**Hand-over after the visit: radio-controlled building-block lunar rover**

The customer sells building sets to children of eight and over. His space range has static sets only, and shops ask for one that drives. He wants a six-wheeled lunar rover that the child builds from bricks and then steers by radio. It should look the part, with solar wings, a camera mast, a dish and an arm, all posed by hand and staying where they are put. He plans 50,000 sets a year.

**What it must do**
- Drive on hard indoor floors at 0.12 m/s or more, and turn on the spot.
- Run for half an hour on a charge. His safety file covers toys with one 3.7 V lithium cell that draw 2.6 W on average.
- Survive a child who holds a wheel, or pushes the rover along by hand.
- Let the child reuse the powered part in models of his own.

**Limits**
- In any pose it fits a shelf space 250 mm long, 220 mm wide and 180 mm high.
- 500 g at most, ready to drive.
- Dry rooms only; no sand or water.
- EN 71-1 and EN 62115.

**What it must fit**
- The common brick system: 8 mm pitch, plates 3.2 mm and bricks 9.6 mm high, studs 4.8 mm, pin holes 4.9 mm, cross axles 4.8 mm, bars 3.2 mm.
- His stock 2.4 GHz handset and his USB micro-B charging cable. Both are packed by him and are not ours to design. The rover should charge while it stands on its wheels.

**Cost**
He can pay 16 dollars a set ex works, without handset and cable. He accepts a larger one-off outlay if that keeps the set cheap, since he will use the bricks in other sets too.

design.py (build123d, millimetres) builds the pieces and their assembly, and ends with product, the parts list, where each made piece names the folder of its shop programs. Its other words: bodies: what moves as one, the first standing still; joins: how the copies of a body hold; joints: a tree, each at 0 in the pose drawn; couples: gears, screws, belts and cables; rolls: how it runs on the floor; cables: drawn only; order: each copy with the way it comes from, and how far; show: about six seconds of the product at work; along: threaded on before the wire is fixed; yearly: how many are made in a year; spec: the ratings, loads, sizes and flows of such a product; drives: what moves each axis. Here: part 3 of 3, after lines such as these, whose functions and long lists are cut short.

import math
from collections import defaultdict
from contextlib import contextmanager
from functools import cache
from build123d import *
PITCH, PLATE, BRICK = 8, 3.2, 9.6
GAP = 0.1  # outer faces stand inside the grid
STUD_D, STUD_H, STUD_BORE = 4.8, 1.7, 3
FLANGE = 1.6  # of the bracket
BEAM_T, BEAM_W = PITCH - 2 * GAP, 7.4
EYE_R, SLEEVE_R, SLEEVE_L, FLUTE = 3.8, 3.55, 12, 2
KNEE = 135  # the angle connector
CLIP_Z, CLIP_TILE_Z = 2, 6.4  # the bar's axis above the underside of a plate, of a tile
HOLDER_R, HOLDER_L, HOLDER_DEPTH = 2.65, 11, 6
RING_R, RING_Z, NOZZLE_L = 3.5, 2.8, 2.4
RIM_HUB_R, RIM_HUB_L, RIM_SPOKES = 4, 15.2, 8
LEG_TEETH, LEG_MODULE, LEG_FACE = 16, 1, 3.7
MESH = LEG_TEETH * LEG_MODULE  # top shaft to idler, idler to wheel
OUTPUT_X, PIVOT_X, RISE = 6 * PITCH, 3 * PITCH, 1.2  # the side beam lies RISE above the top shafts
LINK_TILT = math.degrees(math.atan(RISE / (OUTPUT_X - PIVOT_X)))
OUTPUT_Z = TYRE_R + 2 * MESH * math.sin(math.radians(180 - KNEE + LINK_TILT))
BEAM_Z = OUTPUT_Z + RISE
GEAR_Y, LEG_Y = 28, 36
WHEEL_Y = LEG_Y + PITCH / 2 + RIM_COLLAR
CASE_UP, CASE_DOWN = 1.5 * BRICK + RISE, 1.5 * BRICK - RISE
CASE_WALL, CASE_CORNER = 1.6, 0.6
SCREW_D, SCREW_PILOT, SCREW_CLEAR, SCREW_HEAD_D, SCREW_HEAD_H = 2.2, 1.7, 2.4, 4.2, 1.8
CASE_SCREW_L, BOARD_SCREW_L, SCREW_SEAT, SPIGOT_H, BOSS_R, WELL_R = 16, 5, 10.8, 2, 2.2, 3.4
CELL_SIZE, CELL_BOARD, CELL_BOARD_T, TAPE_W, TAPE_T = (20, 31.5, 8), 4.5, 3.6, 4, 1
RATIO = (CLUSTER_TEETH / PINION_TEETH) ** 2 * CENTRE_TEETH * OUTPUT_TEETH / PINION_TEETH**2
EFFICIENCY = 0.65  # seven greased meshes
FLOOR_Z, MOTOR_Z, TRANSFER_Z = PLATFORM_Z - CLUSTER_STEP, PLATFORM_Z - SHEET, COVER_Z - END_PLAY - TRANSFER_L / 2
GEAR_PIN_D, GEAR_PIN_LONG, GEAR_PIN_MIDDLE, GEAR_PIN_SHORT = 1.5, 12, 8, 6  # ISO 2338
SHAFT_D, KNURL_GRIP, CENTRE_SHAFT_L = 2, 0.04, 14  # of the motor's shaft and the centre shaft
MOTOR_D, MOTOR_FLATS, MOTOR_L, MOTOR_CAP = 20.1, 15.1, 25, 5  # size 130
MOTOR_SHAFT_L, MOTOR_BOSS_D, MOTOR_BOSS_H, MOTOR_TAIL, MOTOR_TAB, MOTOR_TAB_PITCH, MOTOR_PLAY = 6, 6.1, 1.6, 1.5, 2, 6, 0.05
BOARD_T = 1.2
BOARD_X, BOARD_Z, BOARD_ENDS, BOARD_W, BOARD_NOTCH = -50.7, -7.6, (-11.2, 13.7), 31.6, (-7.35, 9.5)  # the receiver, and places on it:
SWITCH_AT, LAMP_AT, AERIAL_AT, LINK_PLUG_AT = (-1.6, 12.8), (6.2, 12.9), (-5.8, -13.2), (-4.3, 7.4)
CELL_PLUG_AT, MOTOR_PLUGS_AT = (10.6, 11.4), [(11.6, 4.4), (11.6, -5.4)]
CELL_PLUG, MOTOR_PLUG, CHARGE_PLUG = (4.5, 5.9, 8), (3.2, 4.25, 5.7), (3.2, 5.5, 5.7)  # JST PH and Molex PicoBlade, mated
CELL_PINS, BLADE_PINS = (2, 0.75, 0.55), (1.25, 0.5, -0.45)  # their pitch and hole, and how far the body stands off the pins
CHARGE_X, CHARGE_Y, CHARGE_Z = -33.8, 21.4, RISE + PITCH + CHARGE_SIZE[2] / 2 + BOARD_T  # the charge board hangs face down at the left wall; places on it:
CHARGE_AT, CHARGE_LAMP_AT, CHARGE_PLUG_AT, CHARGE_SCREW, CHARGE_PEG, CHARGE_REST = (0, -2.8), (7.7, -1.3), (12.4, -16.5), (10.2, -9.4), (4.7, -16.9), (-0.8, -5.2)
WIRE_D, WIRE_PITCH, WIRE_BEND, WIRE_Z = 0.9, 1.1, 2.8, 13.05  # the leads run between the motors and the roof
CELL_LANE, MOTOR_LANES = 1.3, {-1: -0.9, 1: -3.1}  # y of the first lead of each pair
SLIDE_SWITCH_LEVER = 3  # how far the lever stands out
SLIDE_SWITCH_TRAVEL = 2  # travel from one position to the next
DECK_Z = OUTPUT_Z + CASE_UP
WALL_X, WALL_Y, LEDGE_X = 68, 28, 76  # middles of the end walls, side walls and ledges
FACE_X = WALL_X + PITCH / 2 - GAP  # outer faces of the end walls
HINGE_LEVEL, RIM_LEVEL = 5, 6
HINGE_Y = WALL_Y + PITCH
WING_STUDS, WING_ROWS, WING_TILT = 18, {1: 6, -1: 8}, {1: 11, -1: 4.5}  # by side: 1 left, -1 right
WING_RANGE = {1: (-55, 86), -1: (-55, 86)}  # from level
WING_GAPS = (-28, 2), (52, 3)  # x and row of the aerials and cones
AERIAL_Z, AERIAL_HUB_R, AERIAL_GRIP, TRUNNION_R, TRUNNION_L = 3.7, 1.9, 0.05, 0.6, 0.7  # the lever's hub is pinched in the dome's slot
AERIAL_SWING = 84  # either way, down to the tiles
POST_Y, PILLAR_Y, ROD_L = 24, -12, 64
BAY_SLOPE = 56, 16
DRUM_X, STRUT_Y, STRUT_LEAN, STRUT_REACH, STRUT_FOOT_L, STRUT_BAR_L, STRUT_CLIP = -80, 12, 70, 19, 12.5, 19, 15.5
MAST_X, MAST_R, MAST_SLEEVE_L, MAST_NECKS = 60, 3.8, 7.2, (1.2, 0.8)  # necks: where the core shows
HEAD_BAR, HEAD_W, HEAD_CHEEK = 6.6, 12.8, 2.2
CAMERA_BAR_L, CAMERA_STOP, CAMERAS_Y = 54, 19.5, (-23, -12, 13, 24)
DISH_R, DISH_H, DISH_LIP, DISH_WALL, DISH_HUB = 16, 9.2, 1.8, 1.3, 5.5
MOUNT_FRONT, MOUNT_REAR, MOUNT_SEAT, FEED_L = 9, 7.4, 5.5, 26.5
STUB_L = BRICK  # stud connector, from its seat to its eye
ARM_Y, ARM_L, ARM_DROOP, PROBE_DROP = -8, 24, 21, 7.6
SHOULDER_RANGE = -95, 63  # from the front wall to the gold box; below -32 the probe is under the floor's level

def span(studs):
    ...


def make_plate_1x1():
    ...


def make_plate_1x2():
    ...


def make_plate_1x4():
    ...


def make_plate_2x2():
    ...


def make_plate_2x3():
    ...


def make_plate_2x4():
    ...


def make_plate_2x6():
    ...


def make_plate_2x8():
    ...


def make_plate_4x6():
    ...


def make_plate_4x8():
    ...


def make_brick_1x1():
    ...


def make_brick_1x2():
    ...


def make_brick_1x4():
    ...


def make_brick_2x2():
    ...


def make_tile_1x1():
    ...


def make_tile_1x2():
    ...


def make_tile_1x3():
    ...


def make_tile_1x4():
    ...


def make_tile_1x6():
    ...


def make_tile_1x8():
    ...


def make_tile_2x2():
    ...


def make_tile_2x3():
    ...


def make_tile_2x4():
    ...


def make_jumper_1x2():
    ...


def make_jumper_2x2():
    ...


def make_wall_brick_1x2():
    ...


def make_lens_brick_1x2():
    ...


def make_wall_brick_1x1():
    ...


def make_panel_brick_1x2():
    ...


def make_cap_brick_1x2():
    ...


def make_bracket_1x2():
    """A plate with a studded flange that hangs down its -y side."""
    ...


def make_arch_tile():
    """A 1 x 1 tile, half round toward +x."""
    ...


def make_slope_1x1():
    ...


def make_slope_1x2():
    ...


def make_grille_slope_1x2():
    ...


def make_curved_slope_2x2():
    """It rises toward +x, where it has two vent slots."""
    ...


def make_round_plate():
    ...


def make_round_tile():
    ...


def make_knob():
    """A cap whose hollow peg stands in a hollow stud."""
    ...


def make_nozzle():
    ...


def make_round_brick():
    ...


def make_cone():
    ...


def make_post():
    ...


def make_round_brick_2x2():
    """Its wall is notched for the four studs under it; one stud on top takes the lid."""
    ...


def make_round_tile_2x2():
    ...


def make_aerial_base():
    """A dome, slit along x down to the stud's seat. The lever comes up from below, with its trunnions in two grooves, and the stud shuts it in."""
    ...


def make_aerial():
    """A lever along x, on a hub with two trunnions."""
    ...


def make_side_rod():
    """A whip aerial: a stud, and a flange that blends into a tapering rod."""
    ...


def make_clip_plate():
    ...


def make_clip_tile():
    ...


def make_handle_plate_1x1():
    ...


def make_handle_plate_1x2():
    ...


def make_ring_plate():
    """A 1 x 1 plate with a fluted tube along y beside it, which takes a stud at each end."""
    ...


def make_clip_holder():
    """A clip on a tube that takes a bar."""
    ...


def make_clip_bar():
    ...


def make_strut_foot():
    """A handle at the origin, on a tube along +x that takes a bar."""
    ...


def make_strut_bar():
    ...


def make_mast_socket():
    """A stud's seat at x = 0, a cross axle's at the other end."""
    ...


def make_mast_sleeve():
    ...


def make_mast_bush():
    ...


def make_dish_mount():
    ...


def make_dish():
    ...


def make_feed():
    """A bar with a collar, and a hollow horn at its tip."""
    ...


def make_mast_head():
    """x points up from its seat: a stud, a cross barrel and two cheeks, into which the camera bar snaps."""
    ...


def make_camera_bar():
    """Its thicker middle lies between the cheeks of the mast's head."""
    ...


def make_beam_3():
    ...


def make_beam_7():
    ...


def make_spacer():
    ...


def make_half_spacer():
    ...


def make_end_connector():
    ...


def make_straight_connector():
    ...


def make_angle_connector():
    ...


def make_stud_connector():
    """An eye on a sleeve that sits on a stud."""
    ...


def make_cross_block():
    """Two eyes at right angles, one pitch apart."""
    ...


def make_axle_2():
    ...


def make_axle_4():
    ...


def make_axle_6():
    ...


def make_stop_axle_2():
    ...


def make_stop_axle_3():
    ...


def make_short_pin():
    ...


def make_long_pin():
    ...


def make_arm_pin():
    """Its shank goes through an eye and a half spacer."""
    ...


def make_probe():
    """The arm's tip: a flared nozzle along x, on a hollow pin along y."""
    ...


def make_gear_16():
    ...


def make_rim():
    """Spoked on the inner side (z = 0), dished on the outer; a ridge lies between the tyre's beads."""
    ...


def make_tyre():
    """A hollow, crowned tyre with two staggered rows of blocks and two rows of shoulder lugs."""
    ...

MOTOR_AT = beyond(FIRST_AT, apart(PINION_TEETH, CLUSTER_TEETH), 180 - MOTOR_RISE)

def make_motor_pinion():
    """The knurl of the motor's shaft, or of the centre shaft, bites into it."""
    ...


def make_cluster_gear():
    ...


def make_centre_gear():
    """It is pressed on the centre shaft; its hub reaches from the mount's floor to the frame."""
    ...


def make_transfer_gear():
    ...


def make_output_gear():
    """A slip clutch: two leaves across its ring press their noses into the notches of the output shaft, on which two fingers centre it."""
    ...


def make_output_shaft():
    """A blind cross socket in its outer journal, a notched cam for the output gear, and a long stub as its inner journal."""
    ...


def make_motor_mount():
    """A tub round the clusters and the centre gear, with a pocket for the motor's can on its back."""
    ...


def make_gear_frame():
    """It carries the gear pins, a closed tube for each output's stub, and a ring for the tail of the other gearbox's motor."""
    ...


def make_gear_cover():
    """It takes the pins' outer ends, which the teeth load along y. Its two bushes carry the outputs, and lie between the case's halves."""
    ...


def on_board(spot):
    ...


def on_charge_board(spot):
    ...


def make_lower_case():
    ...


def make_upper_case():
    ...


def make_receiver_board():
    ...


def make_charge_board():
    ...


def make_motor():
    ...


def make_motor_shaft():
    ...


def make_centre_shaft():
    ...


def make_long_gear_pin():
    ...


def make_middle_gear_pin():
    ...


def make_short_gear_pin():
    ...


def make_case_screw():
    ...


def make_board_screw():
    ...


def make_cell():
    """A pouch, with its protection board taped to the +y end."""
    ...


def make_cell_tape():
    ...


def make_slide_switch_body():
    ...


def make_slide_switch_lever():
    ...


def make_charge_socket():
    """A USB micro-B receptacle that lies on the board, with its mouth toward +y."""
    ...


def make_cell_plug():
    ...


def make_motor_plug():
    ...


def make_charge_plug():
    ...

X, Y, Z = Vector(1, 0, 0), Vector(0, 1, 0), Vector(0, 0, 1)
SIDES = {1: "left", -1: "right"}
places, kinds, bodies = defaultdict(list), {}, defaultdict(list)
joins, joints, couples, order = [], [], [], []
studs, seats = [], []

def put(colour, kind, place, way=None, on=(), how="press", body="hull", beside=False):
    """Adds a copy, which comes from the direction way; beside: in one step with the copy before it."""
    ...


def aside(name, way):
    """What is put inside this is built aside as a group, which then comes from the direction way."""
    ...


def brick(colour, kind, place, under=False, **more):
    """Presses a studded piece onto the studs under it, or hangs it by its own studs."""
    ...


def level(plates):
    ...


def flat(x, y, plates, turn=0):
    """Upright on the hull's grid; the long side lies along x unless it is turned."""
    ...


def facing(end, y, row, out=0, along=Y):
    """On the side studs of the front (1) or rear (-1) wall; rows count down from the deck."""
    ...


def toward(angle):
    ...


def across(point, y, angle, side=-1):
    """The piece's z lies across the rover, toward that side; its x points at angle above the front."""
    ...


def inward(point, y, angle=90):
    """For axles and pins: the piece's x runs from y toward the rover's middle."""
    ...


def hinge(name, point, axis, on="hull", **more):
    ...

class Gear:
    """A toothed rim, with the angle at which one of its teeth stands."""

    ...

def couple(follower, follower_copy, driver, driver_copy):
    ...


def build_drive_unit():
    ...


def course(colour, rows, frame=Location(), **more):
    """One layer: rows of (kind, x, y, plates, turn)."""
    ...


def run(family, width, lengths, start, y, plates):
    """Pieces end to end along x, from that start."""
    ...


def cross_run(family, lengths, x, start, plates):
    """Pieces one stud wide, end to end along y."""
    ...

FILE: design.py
def build_hull():
    both = lambda rows: [row for side in SIDES for row in rows(side * WALL_Y)]
    inner, outer, edge = WALL_X - PITCH / 2, WALL_X + PITCH / 2, WALL_Y + PITCH / 2
    course("grey", run("plate", 8, [4, 2, 2, 2, 2, 2, 2, 4], -outer - PITCH, 0, 0))
    # Bay floor and ledges
    course("white", [row for k in range(6) for row in run("tile", 1, [8, 6][::(-1) ** k], -inner, (k - 2.5) * PITCH, 1)]
           + [("jumper 2x2", BAY_SLOPE[0], side * BAY_SLOPE[1], 1, 0) for side in SIDES] + [("tile 1x2", MAST_X - PITCH, 0, 1, 90), ("jumper 1x2", MAST_X, 0, 1, 90)])
    course("grey", [("jumper 1x2", -LEDGE_X, k * POST_Y, 1, 90) for k in (-1, 0, 1)] + [("tile 1x1", -LEDGE_X, side * POST_Y / 2, 1, 0) for side in SIDES]
           + [("tile 1x3", LEDGE_X, side * 20, 1, 90) for side in SIDES] + [("plate 1x2", LEDGE_X, 0, 1, 90), ("plate 1x2", WALL_X, -16, 1, 90), ("plate 1x1", -WALL_X, PILLAR_Y, 1, 0)])
    # Walls: a course of bricks, two of plates and a rim of tiles
    course("grey", both(lambda y: run("brick", 1, [4, 4, 4, 4], -inner, y, 1)) + cross_run("brick", [2], -WALL_X, -edge, 1) + cross_run("brick", [2, 2, 1], -WALL_X, -PITCH, 1)
           + cross_run("brick", [1], WALL_X, -edge, 1) + cross_run("brick", [2, 2, 1], WALL_X, -PITCH, 1))
    course("grey", [("wall brick 1x1", -WALL_X, PILLAR_Y, 2, -90), ("panel brick 1x2", WALL_X, -16, 2, 90), ("cap brick 1x2", LEDGE_X, 0, 2, 90)])
    course("grey", both(lambda y: run("plate", 1, [2, 4, 4, 4, 4], -outer, y, 4)) + cross_run("plate", [1], -WALL_X, -24, 4) + cross_run("plate", [4], -WALL_X, -PITCH, 4) + cross_run("plate", [4], WALL_X, -PITCH, 4))
    clips = {(side, end): brick("grey", "clip plate", flat(end * WALL_X, side * WALL_Y, HINGE_LEVEL, side * 90)) for side in SIDES for end in (1, -1)}
    course("grey", both(lambda y: run("plate", 1, [4, 4, 4, 4], -inner, y, HINGE_LEVEL)) + cross_run("plate", [1], -WALL_X, -24, HINGE_LEVEL) + cross_run("plate", [4], -WALL_X, -PITCH, HINGE_LEVEL)
           + [("plate 1x2", WALL_X, side * 16, HINGE_LEVEL, 90) for side in SIDES] + [("slope 1x1", WALL_X, side * PITCH / 2, HINGE_LEVEL, 90 - side * 90) for side in SIDES])
    course("grey", both(lambda y: run("tile", 1, [6, 6, 6], -outer, y, RIM_LEVEL)) + cross_run("tile", [1], -WALL_X, -24, RIM_LEVEL) + cross_run("tile", [4], -WALL_X, -PITCH, RIM_LEVEL)
           + [("tile 1x2", WALL_X, side * 16, RIM_LEVEL, 90) for side in SIDES])
    # Gold slopes in the front of the bay
    for plates, kind in ((2, "plate 1x1"), (3, "plate 1x1"), (4, "slope 1x1")):
        course("gold", [(kind, BAY_SLOPE[0], side * BAY_SLOPE[1], plates, -90 - side * 45) for side in SIDES])
    # Rear pillar, red panel and the front instrument's hood
    wall = lambda end, y, height, along: Plane((end * FACE_X, y, level(2) + height), along, X * end).location
    brick("grey", "tile 1x1", wall(-1, PILLAR_Y, PITCH / 2, Z))
    brick("grey", "arch tile", wall(-1, PILLAR_Y, 1.5 * PITCH, Z))
    brick("red", "tile 2x3", wall(1, -20, PITCH, Y))
    brick("grey", "curved slope 2x2", Pos(PITCH, 0, 0) * wall(1, 0, BRICK - PITCH, -Z))
    # Three posts on the rear ledge
    course("white", [("post", -LEDGE_X, k * POST_Y, 2, 0) for k in (-1, 0, 1)])
    course("white", [("round brick", -LEDGE_X, side * POST_Y, 6, 0) for side in SIDES])
    cone = brick("white", "cone", flat(-LEDGE_X, 0, 6))
    put("white", "knob", Pos(0, 0, STUD_H) * flat(-LEDGE_X, 0, 9), Z, [cone])
    return clips


def build_end_walls():
    for plates in (-5, -10):
        course("gold", [("wall brick 1x2", end * WALL_X, k * 2 * PITCH, plates, end * 90) for end in (1, -1) for k in (-1, 0, 1) if end > 0 or k], under=True)
    course("gold", [("lens brick 1x2", -WALL_X, 0, -5, -90)], under=True)
    course("white", [("brick 1x2", -WALL_X, 0, -8, 90), ("plate 1x2", -WALL_X, 0, -9, 90), ("plate 1x2", -WALL_X, 0, -10, 90)], under=True)


def build_rear():
    brick("gold", "tile 1x6", facing(-1, 0, 0))
    for side in SIDES:
        brick("gold", "tile 1x2", facing(-1, side * 20, 1.5, along=Z))
        brick("gold", "clip tile", facing(-1, side * 20, 3, along=Z))
        brick("white", "grille slope 1x2", facing(-1, side * STRUT_Y, 2.5, along=Z))
    for k in (-1, 0, 1):
        brick("black", "round tile", facing(-1, k * 1.5 * PITCH, 1))
    # Nozzles and side rods under the corners of the ledge
    for side in SIDES:
        ring = brick("white", "ring plate", flat(-LEDGE_X, side * WALL_Y, -1, side * 90), under=True)
        brick("white", "plate 1x1", flat(-LEDGE_X, side * WALL_Y, -2), under=True)
        centre = Vector(-LEDGE_X, side * HINGE_Y, level(-1) + RING_Z)
        put("white", "nozzle", Plane(centre - X * (span(1) / 2 + NOZZLE_L), Y, X).location, -X, [ring])
        put("white", "side rod", Pos(centre + X * span(1) / 2), X, [ring])
    # The instrument: a drum on plates that hang under the wall, between two folded struts
    with aside("rear instrument", -Z):
        brick("white", "plate 2x3", flat(DRUM_X + PITCH / 2, 0, -12))
        course("white", [("plate 2x2", DRUM_X + PITCH, 0, -11, 0), ("bracket 1x2", DRUM_X - PITCH / 2, 0, -11, -90)])
        brick("white", "tile 1x2", Plane((DRUM_X - PITCH - FLANGE, 0, level(-10) - PITCH / 2), Y, -X).location)
        brick("white", "round brick 2x2", flat(DRUM_X, 0, -10))
        brick("white", "round tile 2x2", flat(DRUM_X, 0, -7))
    for side in SIDES:
        y, lean = side * STRUT_Y, toward(STRUT_LEAN)
        brick("grey", "plate 1x2", flat(-WALL_X, side * 16, -11, 90), under=True)
        brick("grey", "plate 1x1", flat(-WALL_X, side * 20, -12), under=True)
        handle = brick("white", "handle plate 1x1", flat(-WALL_X, y, -12, 180), under=True)
        root = Vector(-WALL_X - PITCH, y, level(-12) + CLIP_Z)
        heel = root - X * STRUT_REACH
        holder = put("white", "clip holder", across(root, y, 0), -X, [handle], "snap")
        reach = put("white", "clip bar", across(heel, y, 180), -X, [holder])
        with aside(f"{SIDES[side]} strut", -X):
            foot = put("white", "strut foot", Plane(heel, lean, toward(STRUT_LEAN + 90)).location, on=[reach], how="snap")
            bar = put("white", "strut bar", Plane(heel + lean * (STRUT_FOOT_L - HOLDER_DEPTH), lean, Y).location, lean, [foot])
            put("white", "clip holder", Plane(heel + lean * STRUT_CLIP, toward(STRUT_LEAN + 90), lean).location, toward(STRUT_LEAN - 90), [bar], "snap")


def build_front():
    for row in (2, 3):
        brick("gold", "tile 1x2", facing(1, 16, row))
    brick("gold", "tile 1x2", facing(1, 16, 0))
    brick("gold", "tile 1x1", facing(1, 12, 1))
    brick("gold", "tile 1x2", facing(1, -20, 2.5, along=Z))
    brick("gold", "tile 1x1", facing(1, -12, 3))
    brick("gold", "slope 1x1", facing(1, -12, 1))
    brick("gold", "tile 1x1", facing(1, -12, 0))
    # The gold box at the right corner
    brick("gold", "brick 2x2", facing(1, -24, 0.5))
    brick("gold", "tile 1x2", facing(1, -24, 0, BRICK))
    brick("gold", "slope 1x2", facing(1, -24, 1, BRICK))
    # The instrument column in the middle
    for side in SIDES:
        brick("grey", "post", facing(1, side * PITCH / 2, 0))
    for row in (1, 3):
        brick("grey", "plate 1x2", facing(1, 0, row))
        brick("grey", "tile 1x2", facing(1, 0, row, PLATE))
    brick("white", "plate 1x1", facing(1, PITCH / 2, 2))
    brick("white", "tile 1x1", facing(1, PITCH / 2, 2, PLATE))
    # The grey elbow on the left
    eye = facing(1, 20, 1, PLATE + STUB_L).position
    foot = brick("gold", "round plate", facing(1, 20, 1))
    with aside("elbow", X):
        elbow = put("grey", "stud connector", across(eye, eye.Y, 180), on=[foot])
        pin = put("black", "short pin", inward(eye, eye.Y - PITCH / 2), -Y, [elbow], "snap")
        put("grey", "spacer", across(eye, eye.Y - PITCH, 0), -Y, [pin], "snap")

def build_arm():
    """Each pin's ribs are fast in two eyes; the link turns on its snap end."""
    link, link_y = toward(-ARM_DROOP), ARM_Y - PITCH
    shoulder = facing(1, ARM_Y, 2, PLATE + STUB_L).position
    wrist = shoulder + link * ARM_L
    seat = brick("white", "jumper 1x2", facing(1, ARM_Y, 2))
    with aside("arm", X):
        upper = put("white", "end connector", across(shoulder, link_y, -ARM_DROOP), body="arm shoulder")
        core = put("black", "axle 2", across(shoulder + link * (SLEEVE_L - PITCH + 2 * GAP), link_y, -ARM_DROOP), link, [upper], body="arm shoulder")
        lower = put("white", "end connector", across(wrist, link_y, 180 - ARM_DROOP), link, [core], body="arm shoulder")
        pins = [put("white", "arm pin", inward(point, link_y + PITCH / 2), Y, [eye], "snap", body) for point, eye, body in ((shoulder, upper, "hull"), (wrist, lower, "arm wrist"))]
        put("white", "stud connector", across(shoulder, ARM_Y, 180), Y, [seat, pins[0]])
        block = put("white", "cross block", across(wrist, ARM_Y, 0), Y, [pins[1]], body="arm wrist")
        for point, pin, body in zip((shoulder, wrist), pins, ("hull", "arm wrist")):
            put("white", "half spacer", across(point, ARM_Y + 0.75 * PITCH - GAP / 2, 0), Y, [pin], body=body)
        put("gold", "probe", across(wrist + X * PITCH - Z * PROBE_DROP, ARM_Y, 0), -Z, [block], body="arm wrist")
    hinge("arm shoulder", shoulder - Y * PITCH, -Y, range=list(SHOULDER_RANGE), lifted=True, holds_by=[pins[0], upper])
    hinge("arm wrist", wrist - Y * PITCH, -Y, on="arm shoulder", holds_by=[pins[1], lower])


def build_mast():
    upright = lambda z, way=1: Plane((MAST_X, 0, z), Z * way, X).location
    brick("gold", "round plate", flat(MAST_X, 0, 2))
    foot = brick("gold", "cone", flat(MAST_X, 0, 3))
    socket = put("white", "mast socket", upright(level(6)), Z, [foot])
    core = put("black", "axle 6", upright(level(6) + PITCH + GAP), Z, [socket])
    z = level(6) + 2 * PITCH
    for neck in (MAST_NECKS[0], 0):
        put("white", "mast sleeve", upright(z), Z, [core])
        z += MAST_SLEEVE_L + neck
    centre = Vector(MAST_X, 0, z + BEAM_T / 2)
    mount = put("white", "dish mount", Pos(centre), Z, [core])
    put("white", "mast bush", upright(z + BEAM_T), Z, [core])
    top = z + 2 * BEAM_T + MAST_NECKS[1] + 2 * PITCH
    socket = put("white", "mast socket", upright(top, -1), Z, [core])
    head = put("white", "mast head", upright(top), Z, [socket])
    # Camera bar
    axis = Vector(MAST_X, 0, top + HEAD_BAR)
    bar = put("white", "camera bar", Plane(axis, Y, Z).location, Z, [head], "snap", "camera bar")
    for y in CAMERAS_Y:
        put("black", "clip tile", Plane(axis + Vector(CLIP_TILE_Z, y, 0), Z, -X).location, X, [bar], "snap", "camera bar")
    hinge("camera bar", axis, Y, holds_by=[bar, head])
    # Dish
    with aside("dish", X):
        feed = put("white", "feed", Pos(centre + X * (MOUNT_FRONT - MOUNT_SEAT)), on=[mount])
        dish = put("white", "dish", Plane(centre + X * (MOUNT_FRONT + GAP), Y, X).location, -X, body="dish")
    hinge("dish", centre + X * (MOUNT_FRONT + DISH_HUB / 2), X, holds_by=[feed, dish])


def build_wheel(centre, side, phase, shaft, body):
    place = across(centre, side * WHEEL_Y, phase, side)
    with aside(body, Y * side):
        rim = put("grey", "rim", place, on=[shaft], body=body)
        return put("black", "tyre", place * Pos(0, 0, GAP), Y * side, [rim], body=body)


def build_shin(knee, point, angle, side):
    """A straight connector and an end connector, down from a knee. Gives the idler's and the wheel's centre."""
    way = toward(angle)
    hub = put("white", "straight connector", across(point + way * MESH, side * LEG_Y, angle + 180), way, [knee])
    put("white", "end connector", across(point + way * 2 * MESH, side * LEG_Y, angle + 180), way, [hub])
    return point + way * MESH, point + way * 2 * MESH


def build_leg(side, end, output, output_copy, side_beam):
    """A corner leg with its three gears and its wheel; the front one carries the middle leg too. Gives the wheel's joint and tyre."""
    name, out, y = f"{SIDES[side]} {'front' if end > 0 else 'rear'}", Y * side, side * LEG_Y
    face = y + side * BEAM_T / 2
    top, pivot = output.centre, Vector(end * PIVOT_X, 0, BEAM_Z)
    link = 180 - LINK_TILT if end > 0 else LINK_TILT  # from the top shaft to the pivot
    shin, way = link + end * KNEE, toward(link)
    with aside(f"{name} leg", out):
        knee = put("white", "angle connector", across(top, y, link, -end))
        core = put("black", "axle 2", across(top + way * (SLEEVE_L - PITCH + 2 * GAP), y, link), way, [knee])
        hip = put("white", "angle connector" if end > 0 else "end connector", across(pivot, y, link + 180, 1), way, [core])
        put("tan", "short pin", inward(pivot, y - side * PITCH / 2), -out, [hip, side_beam], "snap")
        idler_centre, wheel_centre = build_shin(knee, top, shin, side)
        first = Gear(output.joint, top, LEG_TEETH, output.phase)
        idler = first.meshing(f"{name} idler", idler_centre, LEG_TEETH)
        wheel = idler.meshing(f"{name} wheel", wheel_centre, LEG_TEETH)
        shafts = [put("brown", "stop axle 3", inward(top, face, first.phase), out, [output_copy], body=first.joint),
                  put("black", "stop axle 2", inward(idler_centre, face, idler.phase), out, body=idler.joint),
                  put("tan", "axle 4", inward(wheel_centre, side * (WHEEL_Y + RIM_HUB_L - GAP), wheel.phase), out, body=wheel.joint)]
        copies = [put("grey", "gear 16", across(gear.centre, side * GEAR_Y, gear.phase), -out, [shaft], body=gear.joint) for gear, shaft in zip((first, idler, wheel), shafts)]
        tyre = build_wheel(wheel_centre, side, wheel.phase, shafts[2], wheel.joint)
        for gear in (idler, wheel):
            hinge(gear.joint, gear.centre + Y * y, Y)
        for (a, a_copy), (b, b_copy) in (((first, copies[0]), (idler, copies[1])), ((idler, copies[1]), (wheel, copies[2]))):
            couple(*((a, a_copy, b, b_copy) if end > 0 else (b, b_copy, a, a_copy)))
        if end > 0:  # the middle wheel rolls free, a little above the driven ones, which so keep the weight in a skid turn
            middle = f"{SIDES[side]} middle wheel"
            _, centre = build_shin(hip, pivot, link + 180 - KNEE, side)
            shaft = put("black", "stop axle 3", Plane((centre.X, y - side * BEAM_T / 2, centre.Z), out, Z).location, -out, body=middle)
            build_wheel(centre, side, 0, shaft, middle)
            hinge(middle, centre + Y * y, Y)
    return wheel.joint, tyre


def build_side_frame(side, outputs, upper, lower):
    centre, out, collar = Vector(0, 0, BEAM_Z), Y * side, side * (LEG_Y + GEAR_Y) / 2
    with aside(f"{SIDES[side]} side frame", out):
        upright = put("grey", "beam 3", across(centre, side * LEG_Y, 90))
        pin = put("tan", "short pin", inward(centre, collar), -out, [upright], "snap")
        side_beam = put("white", "beam 7", across(centre, side * GEAR_Y, 0), -out, [pin], "snap")
        for way, half in ((1, upper), (-1, lower)):
            pin = put("blue", "long pin", inward(centre + Z * way * PITCH, collar), -out, [upright, half], "snap")
            put("grey", "spacer", across(centre + Z * way * PITCH, side * GEAR_Y, 0), -out, [pin])
        return [build_leg(side, end, *outputs[end], side_beam) for end in (1, -1)]


def build_wing(side, clips):
    """Plates with a handle at each inner corner, tiles on them, and a third layer that ties the handles."""
    name, rows, end = f"{SIDES[side]} wing", WING_ROWS[side], WING_STUDS * PITCH / 2
    axis = Vector(0, side * HINGE_Y, level(HINGE_LEVEL) + CLIP_Z)
    frame = Pos(axis) * Rot(side * WING_TILT[side], 0, 0) * Pos(0, 0, -CLIP_Z - DECK_Z)
    y = lambda first, count: side * (PITCH / 2 + (first + count / 2) * PITCH)  # the middle of some rows, from the hinge
    lay = lambda pieces, **more: course("dark grey", pieces, frame, body=name, **more)
    with aside(name, Y * side):
        lay(run("plate", 2, [8, 8], PITCH - end, y(0, 2), 0) + (run("plate", 6, [4, 4, 2, 4, 4], -end, y(2, 6), 0) if rows == 8 else run("plate", 4, [6, 6, 6], -end, y(2, 4), 0)))
        inner = []
        for x in range(int(PITCH - end), int(end), 2 * PITCH):
            gap = next((row for at, row in WING_GAPS if at == x + PITCH / 2), None)
            strips = [] if gap is None else [(x - PITCH / 2, 0, 4), (x + PITCH / 2, 0, gap), (x + PITCH / 2, gap + 1, 3 - gap)]
            inner += [(f"tile 1x{count}", at, y(first, count), 1, 90) for at, first, count in strips if count] or [("tile 2x4", x, y(0, 4), 1, 90)]
        lay(inner + [piece for first in range(4, rows, 2) for piece in run("tile", 2, [4, 4, 4, 4, 2], -end, y(first, 2), 1)])
        for corner in (1, -1):
            handle = brick("dark grey", "handle plate 1x2", frame * flat(corner * WALL_X, y(0, 2), 0, -side * 90), under=True, body=name)
            joins.append([handle, clips[side, corner], "snap"])
        hinge(name, axis - X * WALL_X, X * side, range=[angle - WING_TILT[side] for angle in WING_RANGE[side]], holds_by=[clips[side, -1], handle])
        lay([piece for corner in (1, -1) for piece in (("plate 1x2", corner * (end - PITCH), y(0, 1), -1, 0), ("plate 2x2", corner * (end - PITCH), y(1, 2), -1, 0))]
            + [("plate 2x4", x, y(1, 2), -1, 0) for x in (-32, 0, 32)], under=True)
        for x, row in WING_GAPS:
            place = frame * flat(x, y(row, 1), 1)
            if side < 0:
                brick("dark grey", "cone", place, body=name)
                continue
            aerial, up, pivot = f"{'front' if x > 0 else 'rear'} aerial", Plane(place).z_dir, (place * Pos(0, 0, AERIAL_Z)).position
            with aside(aerial, up):
                foot = brick("dark grey", "aerial base", place, body=name)
                lever = put("dark grey", "aerial", Plane(pivot, up, up.cross(X)).location, -up, body=aerial)
            hinge(aerial, pivot, up.cross(X), on=name, range=[-AERIAL_SWING, AERIAL_SWING], holds_by=[foot, lever])


trains, upper_case, lower_case = build_drive_unit()
wing_clips = build_hull()
build_end_walls()
build_rear()
build_front()
build_arm()
driven_wheels = {side: build_side_frame(side, trains[side][0], upper_case, lower_case) for side in SIDES}
build_mast()
for side in SIDES:
    build_wing(side, wing_clips)

# Two pieces are pressed together wherever a stud of one stands in a seat of the other.
spot_of = lambda point: tuple(round(v + 0.013, 1) for v in point)
stud_at = {spot_of(point): name for name, point in studs}
joins += [[a, b, "press"] for a, b in dict.fromkeys((name, stud_at[spot_of(point)]) for name, point in seats if spot_of(point) in stud_at)]


def copies(piece, make):
    return [place * make() for place in places[piece]]


if __name__ == "__main__":
    assembly = Compound(children=[
        *copies("Lower case", make_lower_case),  # Lower case
        *copies("Receiver board", make_receiver_board),  # Receiver board
        *copies("Slide switch body", make_slide_switch_body),  # Slide switch body
        *copies("Slide switch lever", make_slide_switch_lever),  # Slide switch lever
        *copies("Charge plug", make_charge_plug),  # Charge plug
        *copies("Cell plug", make_cell_plug),  # Cell plug
        *copies("Motor plug", make_motor_plug),  # Motor plug
        *copies("Board screw", make_board_screw),  # Board screw
        *copies("Motor mount", make_motor_mount),  # Motor mount
        *copies("Long gear pin", make_long_gear_pin),  # Long gear pin
        *copies("Middle gear pin", make_middle_gear_pin),  # Middle gear pin
        *copies("Motor", make_motor),  # Motor
        *copies("Motor shaft", make_motor_shaft),  # Motor shaft
        *copies("Motor pinion", make_motor_pinion),  # Motor pinion
        *copies("Centre gear", make_centre_gear),  # Centre gear
        *copies("Centre shaft", make_centre_shaft),  # Centre shaft
        *copies("Cluster gear", make_cluster_gear),  # Cluster gear
        *copies("Gear frame", make_gear_frame),  # Gear frame
        *copies("Short gear pin", make_short_gear_pin),  # Short gear pin
        *copies("Transfer gear", make_transfer_gear),  # Transfer gear
        *copies("Output shaft", make_output_shaft),  # Output shaft
        *copies("Output gear", make_output_gear),  # Output gear
        *copies("Gear cover", make_gear_cover),  # Gear cover
        *copies("Cell", make_cell),  # Cell
        *copies("Cell tape", make_cell_tape),  # Cell tape
        *copies("Upper case", make_upper_case),  # Upper case
        *copies("Charge board", make_charge_board),  # Charge board
        *copies("Charge socket", make_charge_socket),  # Charge socket
        *copies("Case screw", make_case_screw),  # Case screw
        *copies("Grey plate 4x8", make_plate_4x8),  # Grey plate 4x8
        *copies("Grey plate 2x8", make_plate_2x8),  # Grey plate 2x8
        *copies("White tile 1x8", make_tile_1x8),  # White tile 1x8
        *copies("White tile 1x6", make_tile_1x6),  # White tile 1x6
        *copies("White jumper 2x2", make_jumper_2x2),  # White jumper 2x2
        *copies("White tile 1x2", make_tile_1x2),  # White tile 1x2
        *copies("White jumper 1x2", make_jumper_1x2),  # White jumper 1x2
        *copies("Grey jumper 1x2", make_jumper_1x2),  # Grey jumper 1x2
        *copies("Grey tile 1x1", make_tile_1x1),  # Grey tile 1x1
        *copies("Grey tile 1x3", make_tile_1x3),  # Grey tile 1x3
        *copies("Grey plate 1x2", make_plate_1x2),  # Grey plate 1x2
        *copies("Grey plate 1x1", make_plate_1x1),  # Grey plate 1x1
        *copies("Grey brick 1x4", make_brick_1x4),  # Grey brick 1x4
        *copies("Grey brick 1x2", make_brick_1x2),  # Grey brick 1x2
        *copies("Grey brick 1x1", make_brick_1x1),  # Grey brick 1x1
        *copies("Grey wall brick 1x1", make_wall_brick_1x1),  # Grey wall brick 1x1
        *copies("Grey panel brick 1x2", make_panel_brick_1x2),  # Grey panel brick 1x2
        *copies("Grey cap brick 1x2", make_cap_brick_1x2),  # Grey cap brick 1x2
        *copies("Grey plate 1x4", make_plate_1x4),  # Grey plate 1x4
        *copies("Grey clip plate", make_clip_plate),  # Grey clip plate
        *copies("Grey slope 1x1", make_slope_1x1),  # Grey slope 1x1
        *copies("Grey tile 1x6", make_tile_1x6),  # Grey tile 1x6
        *copies("Grey tile 1x4", make_tile_1x4),  # Grey tile 1x4
        *copies("Grey tile 1x2", make_tile_1x2),  # Grey tile 1x2
        *copies("Gold plate 1x1", make_plate_1x1),  # Gold plate 1x1
        *copies("Gold slope 1x1", make_slope_1x1),  # Gold slope 1x1
        *copies("Grey arch tile", make_arch_tile),  # Grey arch tile
        *copies("Red tile 2x3", make_tile_2x3),  # Red tile 2x3
        *copies("Grey curved slope 2x2", make_curved_slope_2x2),  # Grey curved slope 2x2
        *copies("White post", make_post),  # White post
        *copies("White round brick", make_round_brick),  # White round brick
        *copies("White cone", make_cone),  # White cone
        *copies("White knob", make_knob),  # White knob
        *copies("Gold wall brick 1x2", make_wall_brick_1x2),  # Gold wall brick 1x2
        *copies("Gold lens brick 1x2", make_lens_brick_1x2),  # Gold lens brick 1x2
        *copies("White brick 1x2", make_brick_1x2),  # White brick 1x2
        *copies("White plate 1x2", make_plate_1x2),  # White plate 1x2
        *copies("Gold tile 1x6", make_tile_1x6),  # Gold tile 1x6
        *copies("Gold tile 1x2", make_tile_1x2),  # Gold tile 1x2
        *copies("Gold clip tile", make_clip_tile),  # Gold clip tile
        *copies("White grille slope 1x2", make_grille_slope_1x2),  # White grille slope 1x2
        *copies("Black round tile", make_round_tile),  # Black round tile
        *copies("White ring plate", make_ring_plate),  # White ring plate
        *copies("White plate 1x1", make_plate_1x1),  # White plate 1x1
        *copies("White nozzle", make_nozzle),  # White nozzle
        *copies("White side rod", make_side_rod),  # White side rod
        *copies("White plate 2x3", make_plate_2x3),  # White plate 2x3
        *copies("White plate 2x2", make_plate_2x2),  # White plate 2x2
        *copies("White bracket 1x2", make_bracket_1x2),  # White bracket 1x2
        *copies("White round brick 2x2", make_round_brick_2x2),  # White round brick 2x2
        *copies("White round tile 2x2", make_round_tile_2x2),  # White round tile 2x2
        *copies("White handle plate 1x1", make_handle_plate_1x1),  # White handle plate 1x1
        *copies("White clip holder", make_clip_holder),  # White clip holder
        *copies("White clip bar", make_clip_bar),  # White clip bar
        *copies("White strut foot", make_strut_foot),  # White strut foot
        *copies("White strut bar", make_strut_bar),  # White strut bar
        *copies("Gold tile 1x1", make_tile_1x1),  # Gold tile 1x1
        *copies("Gold brick 2x2", make_brick_2x2),  # Gold brick 2x2
        *copies("Gold slope 1x2", make_slope_1x2),  # Gold slope 1x2
        *copies("Grey post", make_post),  # Grey post
        *copies("White tile 1x1", make_tile_1x1),  # White tile 1x1
        *copies("Gold round plate", make_round_plate),  # Gold round plate
        *copies("Grey stud connector", make_stud_connector),  # Grey stud connector
        *copies("Black short pin", make_short_pin),  # Black short pin
        *copies("Grey spacer", make_spacer),  # Grey spacer
        *copies("White end connector", make_end_connector),  # White end connector
        *copies("Black axle 2", make_axle_2),  # Black axle 2
        *copies("White arm pin", make_arm_pin),  # White arm pin
        *copies("White stud connector", make_stud_connector),  # White stud connector
        *copies("White cross block", make_cross_block),  # White cross block
        *copies("White half spacer", make_half_spacer),  # White half spacer
        *copies("Gold probe", make_probe),  # Gold probe
        *copies("Grey beam 3", make_beam_3),  # Grey beam 3
        *copies("Tan short pin", make_short_pin),  # Tan short pin
        *copies("White beam 7", make_beam_7),  # White beam 7
        *copies("Blue long pin", make_long_pin),  # Blue long pin
        *copies("White angle connector", make_angle_connector),  # White angle connector
        *copies("White straight connector", make_straight_connector),  # White straight connector
        *copies("Brown stop axle 3", make_stop_axle_3),  # Brown stop axle 3
        *copies("Black stop axle 2", make_stop_axle_2),  # Black stop axle 2
        *copies("Tan axle 4", make_axle_4),  # Tan axle 4
        *copies("Grey gear 16", make_gear_16),  # Grey gear 16
        *copies("Grey rim", make_rim),  # Grey rim
        *copies("Black tyre", make_tyre),  # Black tyre
        *copies("Black stop axle 3", make_stop_axle_3),  # Black stop axle 3
        *copies("Gold cone", make_cone),  # Gold cone
        *copies("White mast socket", make_mast_socket),  # White mast socket
        *copies("Black axle 6", make_axle_6),  # Black axle 6
        *copies("White mast sleeve", make_mast_sleeve),  # White mast sleeve
        *copies("White dish mount", make_dish_mount),  # White dish mount
        *copies("White mast bush", make_mast_bush),  # White mast bush
        *copies("White mast head", make_mast_head),  # White mast head
        *copies("White camera bar", make_camera_bar),  # White camera bar
        *copies("Black clip tile", make_clip_tile),  # Black clip tile
        *copies("White feed", make_feed),  # White feed
        *copies("White dish", make_dish),  # White dish
        *copies("Dark grey plate 2x8", make_plate_2x8),  # Dark grey plate 2x8
        *copies("Dark grey plate 4x6", make_plate_4x6),  # Dark grey plate 4x6
        *copies("Dark grey tile 2x4", make_tile_2x4),  # Dark grey tile 2x4
        *copies("Dark grey tile 1x4", make_tile_1x4),  # Dark grey tile 1x4
        *copies("Dark grey tile 1x2", make_tile_1x2),  # Dark grey tile 1x2
        *copies("Dark grey tile 1x1", make_tile_1x1),  # Dark grey tile 1x1
        *copies("Dark grey tile 1x3", make_tile_1x3),  # Dark grey tile 1x3
        *copies("Dark grey tile 2x2", make_tile_2x2),  # Dark grey tile 2x2
        *copies("Dark grey handle plate 1x2", make_handle_plate_1x2),  # Dark grey handle plate 1x2
        *copies("Dark grey plate 1x2", make_plate_1x2),  # Dark grey plate 1x2
        *copies("Dark grey plate 2x2", make_plate_2x2),  # Dark grey plate 2x2
        *copies("Dark grey plate 2x4", make_plate_2x4),  # Dark grey plate 2x4
        *copies("Dark grey aerial base", make_aerial_base),  # Dark grey aerial base
        *copies("Dark grey aerial", make_aerial),  # Dark grey aerial
        *copies("Dark grey plate 2x6", make_plate_2x6),  # Dark grey plate 2x6
        *copies("Dark grey cone", make_cone),  # Dark grey cone
    ])

COLOURS = {"grey": "#a3a4aa", "dark grey": "#555b66", "white": "#f2f2f2", "gold": "#c8962d", "black": "#17171a", "red": "#d2151e", "tan": "#d9b570", "brown": "#8a4528", "blue": "#24508f"}
MOTOR = f"small brushed DC motor 130, 3.7 V, 13000 rpm, with short knurled shaft ({MOTOR_SHAFT_L} from the front), side tabs and suppression capacitor"
SWITCH = f"slide switch SPDT, 8.6 x 4.4, 2 mm travel, lever {SLIDE_SWITCH_LEVER}"
BOUGHT = {
    "motor": {"bought": MOTOR, "material": "steel", "finish": "zinc steel", "grams": 16.6},
    "motor shaft": {"bought": MOTOR, "material": "steel", "finish": "steel", "grams": 0.27},
    "centre shaft": {"bought": f"knurled steel axle {SHAFT_D} x {CENTRE_SHAFT_L}", "material": "steel", "finish": "steel", "grams": 0.34},
    "long gear pin": {"bought": f"ISO2338 {GEAR_PIN_D}x{GEAR_PIN_LONG}"},
    "middle gear pin": {"bought": f"ISO2338 {GEAR_PIN_D}x{GEAR_PIN_MIDDLE}"},
    "short gear pin": {"bought": f"ISO2338 {GEAR_PIN_D}x{GEAR_PIN_SHORT}"},
    "case screw": {"bought": f"TAPPING {SCREW_D}x{CASE_SCREW_L}"},
    "board screw": {"bought": f"TAPPING {SCREW_D}x{BOARD_SCREW_L}"},
    # The thermistor reports to the cell's own protection board, so only two leads leave it.
    "cell": {"bought": "lithium polymer battery 802030, 3.7 V, 0.4 Ah, 4 A, with protection board, thermistor and leads", "material": "foil pouch, lithium polymer", "finish": "aluminium", "grams": 10},
    "cell tape": {"bought": "double-sided foam tape, 1 mm", "material": "foam", "finish": "black rubber", "grams": 0.1},
    "slide switch body": {"bought": SWITCH, "material": "zinc steel", "finish": "zinc steel", "grams": 0.37},
    "slide switch lever": {"bought": SWITCH, "material": "pom", "finish": "black plastic", "grams": 0.04},
    "charge socket": {"bought": "USB micro-B socket, right-angle, with through-hole legs, 1.8 A", "material": "tinned steel", "finish": "steel", "grams": 0.3},
    # Only the headers are soldered; the plugs on the leads pull out of them. Each pair is drawn as one piece
    "cell plug": {"bought": "JST PH 2-way header with its keyed plug, 2 A", "material": "PA6, tinned brass", "finish": "white plastic", "grams": 0.2},
    "motor plug": {"bought": "Molex PicoBlade 2-way header with its keyed plug, 1 A", "material": "PA6, tinned brass", "finish": "white plastic", "grams": 0.1},
    "charge plug": {"bought": "Molex PicoBlade 3-way header with its keyed plug, 1 A", "material": "PA6, tinned brass", "finish": "white plastic", "grams": 0.13},
}


def material_of(kind):
    if kind == "tyre" or kind.endswith(" board"):
        return "TPE" if kind == "tyre" else "FR4"
    if kind in ("motor pinion", "output shaft", "gear 16") or "axle" in kind or kind.endswith((" pin", " gear")):
        return "acetal (POM)"
    return "ABS"


def described(colour, kind):
    material = material_of(kind)
    finish = {"TPE": "black rubber", "FR4": "green"}.get(material) or COLOURS[colour or ("black" if material == "ABS" else "white")] + " plastic"
    return BOUGHT.get(kind) or {"folder": kind.replace(" ", "_"), "material": material, "finish": finish}


def lead(colour, *corners):
    """A wire inside the drive unit: straight runs between corners in the case's coordinates, each corner rounded to WIRE_BEND."""
    corners = [Vector(corner) + Z * OUTPUT_Z for corner in corners]
    ways = [(b - a).normalized() for a, b in zip(corners, corners[1:])]
    through = [(corners[0], ways[0])]
    for corner, before, after in zip(corners[1:], ways, ways[1:]):
        half = math.radians(before.get_angle(after)) / 2
        reach, middle = WIRE_BEND * math.tan(half), corner + (after - before).normalized() * WIRE_BEND * (1 / math.cos(half) - 1)
        through += [(corner - before * reach, before), (middle, (before + after).normalized()), (corner + after * reach, after)]
    through.append((corners[-1], ways[-1]))
    return {"d": WIRE_D, "finish": f"{colour} plastic", "through": [["hull", [round(v, 2) for v in point], [round(v, 3) for v in way]] for point, way in through]}


def wiring():
    """The leads are laid last, from above: through the slots of the cell's bay, over the rear motor and down to their plugs. The gearboxes shut the gears off from them."""
    top = BOARD_Z + BOARD_T
    tab_x, tab_y = -MOTOR_AT.X - (MOTOR_FLATS - 1 + MOTOR_TAB + WIRE_D) / 2, MOTOR_L - MOTOR_CAP / 2 - MOTOR_Z
    cell_x, cell_z = (CELL_BOARD - CELL_SIZE[1]) / 2, CASE_WALL - CASE_DOWN + TAPE_T + CELL_SIZE[0] - 0.75

    def to_plug(lane, height, spot, size, pins, pin):
        """Down from the lane, and at that height across to the plug; pin: 1 for its first pin, which lies toward -y, 0 for its second."""
        x, y = BOARD_X + spot[0] + pins[2], spot[1] + (0.5 - pin) * pins[0]
        return [*([(x, lane, WIRE_Z), (x, lane, height), (x, y, height)] if height else [(x, y, WIRE_Z)]), (x, y, top + size[2])]

    wires = []
    for k, colour in enumerate(("red", "black")):
        step, tab_z = k * WIRE_PITCH, MOTOR_AT.Y + (0.5 - k) * MOTOR_TAB_PITCH
        cell, right, left = CELL_LANE - WIRE_PITCH + step, MOTOR_LANES[-1] - step, MOTOR_LANES[1] - WIRE_PITCH + step
        wires.append(lead(colour, (cell_x, cell, cell_z), (cell_x, cell, WIRE_Z), *to_plug(cell, 6.1 + step, CELL_PLUG_AT, CELL_PLUG, CELL_PINS, 1 - k)))
        wires.append(lead(colour, (-tab_x, tab_y, tab_z), (-tab_x, right, tab_z), (-tab_x, right, WIRE_Z), *to_plug(right, 3.6 - step, MOTOR_PLUGS_AT[0], MOTOR_PLUG, BLADE_PINS, k)))
        wires.append(lead(colour, (tab_x, -tab_y, tab_z), (tab_x, left, tab_z), (tab_x, left, WIRE_Z), (-tab_x, left, WIRE_Z), *to_plug(left, None, MOTOR_PLUGS_AT[1], MOTOR_PLUG, BLADE_PINS, 1 - k)))
    # From the charge board to the receiver, in a loop that lets the lid be lifted
    (x0, y0), (x1, y1), (pitch, _, offset) = on_charge_board(CHARGE_PLUG_AT), on_board(LINK_PLUG_AT), BLADE_PINS
    high, low = CHARGE_Z - BOARD_T - CHARGE_PLUG[2], top + CHARGE_PLUG[2]
    for k, colour in ((1, "yellow"), (0, "black"), (-1, "red")):
        start, end, turn = (x0 + k * pitch, y0 - offset), (x1 - k * pitch, y1 - offset), -4.2 - k * pitch
        wires.append(lead(colour, (*start, high), (*start, high - 3), (start[0], turn, high - 3), (end[0], turn, low + 3), (*end, low + 3), (*end, low)))
    x, y = on_board(AERIAL_AT)
    return wires + [lead("white", (x, y, top), (x, y, 11), (x, y + 16, 11))]  # a quarter-wave aerial


product = {
    "name": "Brick-built remote-controlled lunar rover (toy)",
    "yearly": 50000,
    "pieces": {piece: described(*kinds[piece]) for piece in places},
    "bodies": dict(bodies),
    "joins": joins,
    "joints": joints,
    "couples": couples,
    "drives": [{"joint": driven_wheels[side][0][0], "by": trains[side][1], "rated": round(0.0007 * RATIO * EFFICIENCY, 3), "peak": round(0.0018 * RATIO * EFFICIENCY, 3), "speed": 475} for side in SIDES],
    "rolls": {"along": [1, 0, 0], "wheels": [list(wheel) for side in SIDES for wheel in driven_wheels[side]]},
    # Rails and what hangs on them:
    #   VBUS  5 V, 0.2 A from the micro-B socket: the charger and its lamp, and by the three-way lead the switch, so that the rover is off while it is plugged in
    #   VBAT  3.7 V, 2 A at most from the protected cell, by its two leads and the PH plug (red on pin 1, black on pin 2): the charger's output, and a transistor that the slide switch turns on, which feeds
    #   VM    3.7 V: the power lamp, and two H-bridges, each limited to 1 A, from each two leads by a PicoBlade plug to its motor; the controller reads their shunts, and stops a stalled motor
    #   +3V   3 V, 20 mA from the regulator: controller, and radio with its wire aerial
    "cables": wiring(),
    "order": order,
    "show": [
        {"move": {"power switch": SLIDE_SWITCH_TRAVEL, "left wing": 45, "right wing": 50}, "seconds": 1},
        {"move": {"roll": 150}, "seconds": 1.8},
        {"move": {"left wing": 0, "right wing": 0, "camera bar": 30, "dish": 90, "front aerial": 45, "rear aerial": 45}, "seconds": 1},
        {"move": {"arm shoulder": -28, "arm wrist": 28}, "seconds": 1},
        {"move": {"arm shoulder": 0, "arm wrist": 0, "camera bar": 0, "front aerial": 0, "rear aerial": 0}, "seconds": 0.8},
        {"move": {"roll": 0}, "seconds": 1.8},
    ],
    "spec": {"size": [219, None, None], "grams": 410, "volts": 3.7, "watts": 2.6, "run_hours": 0.5},
}
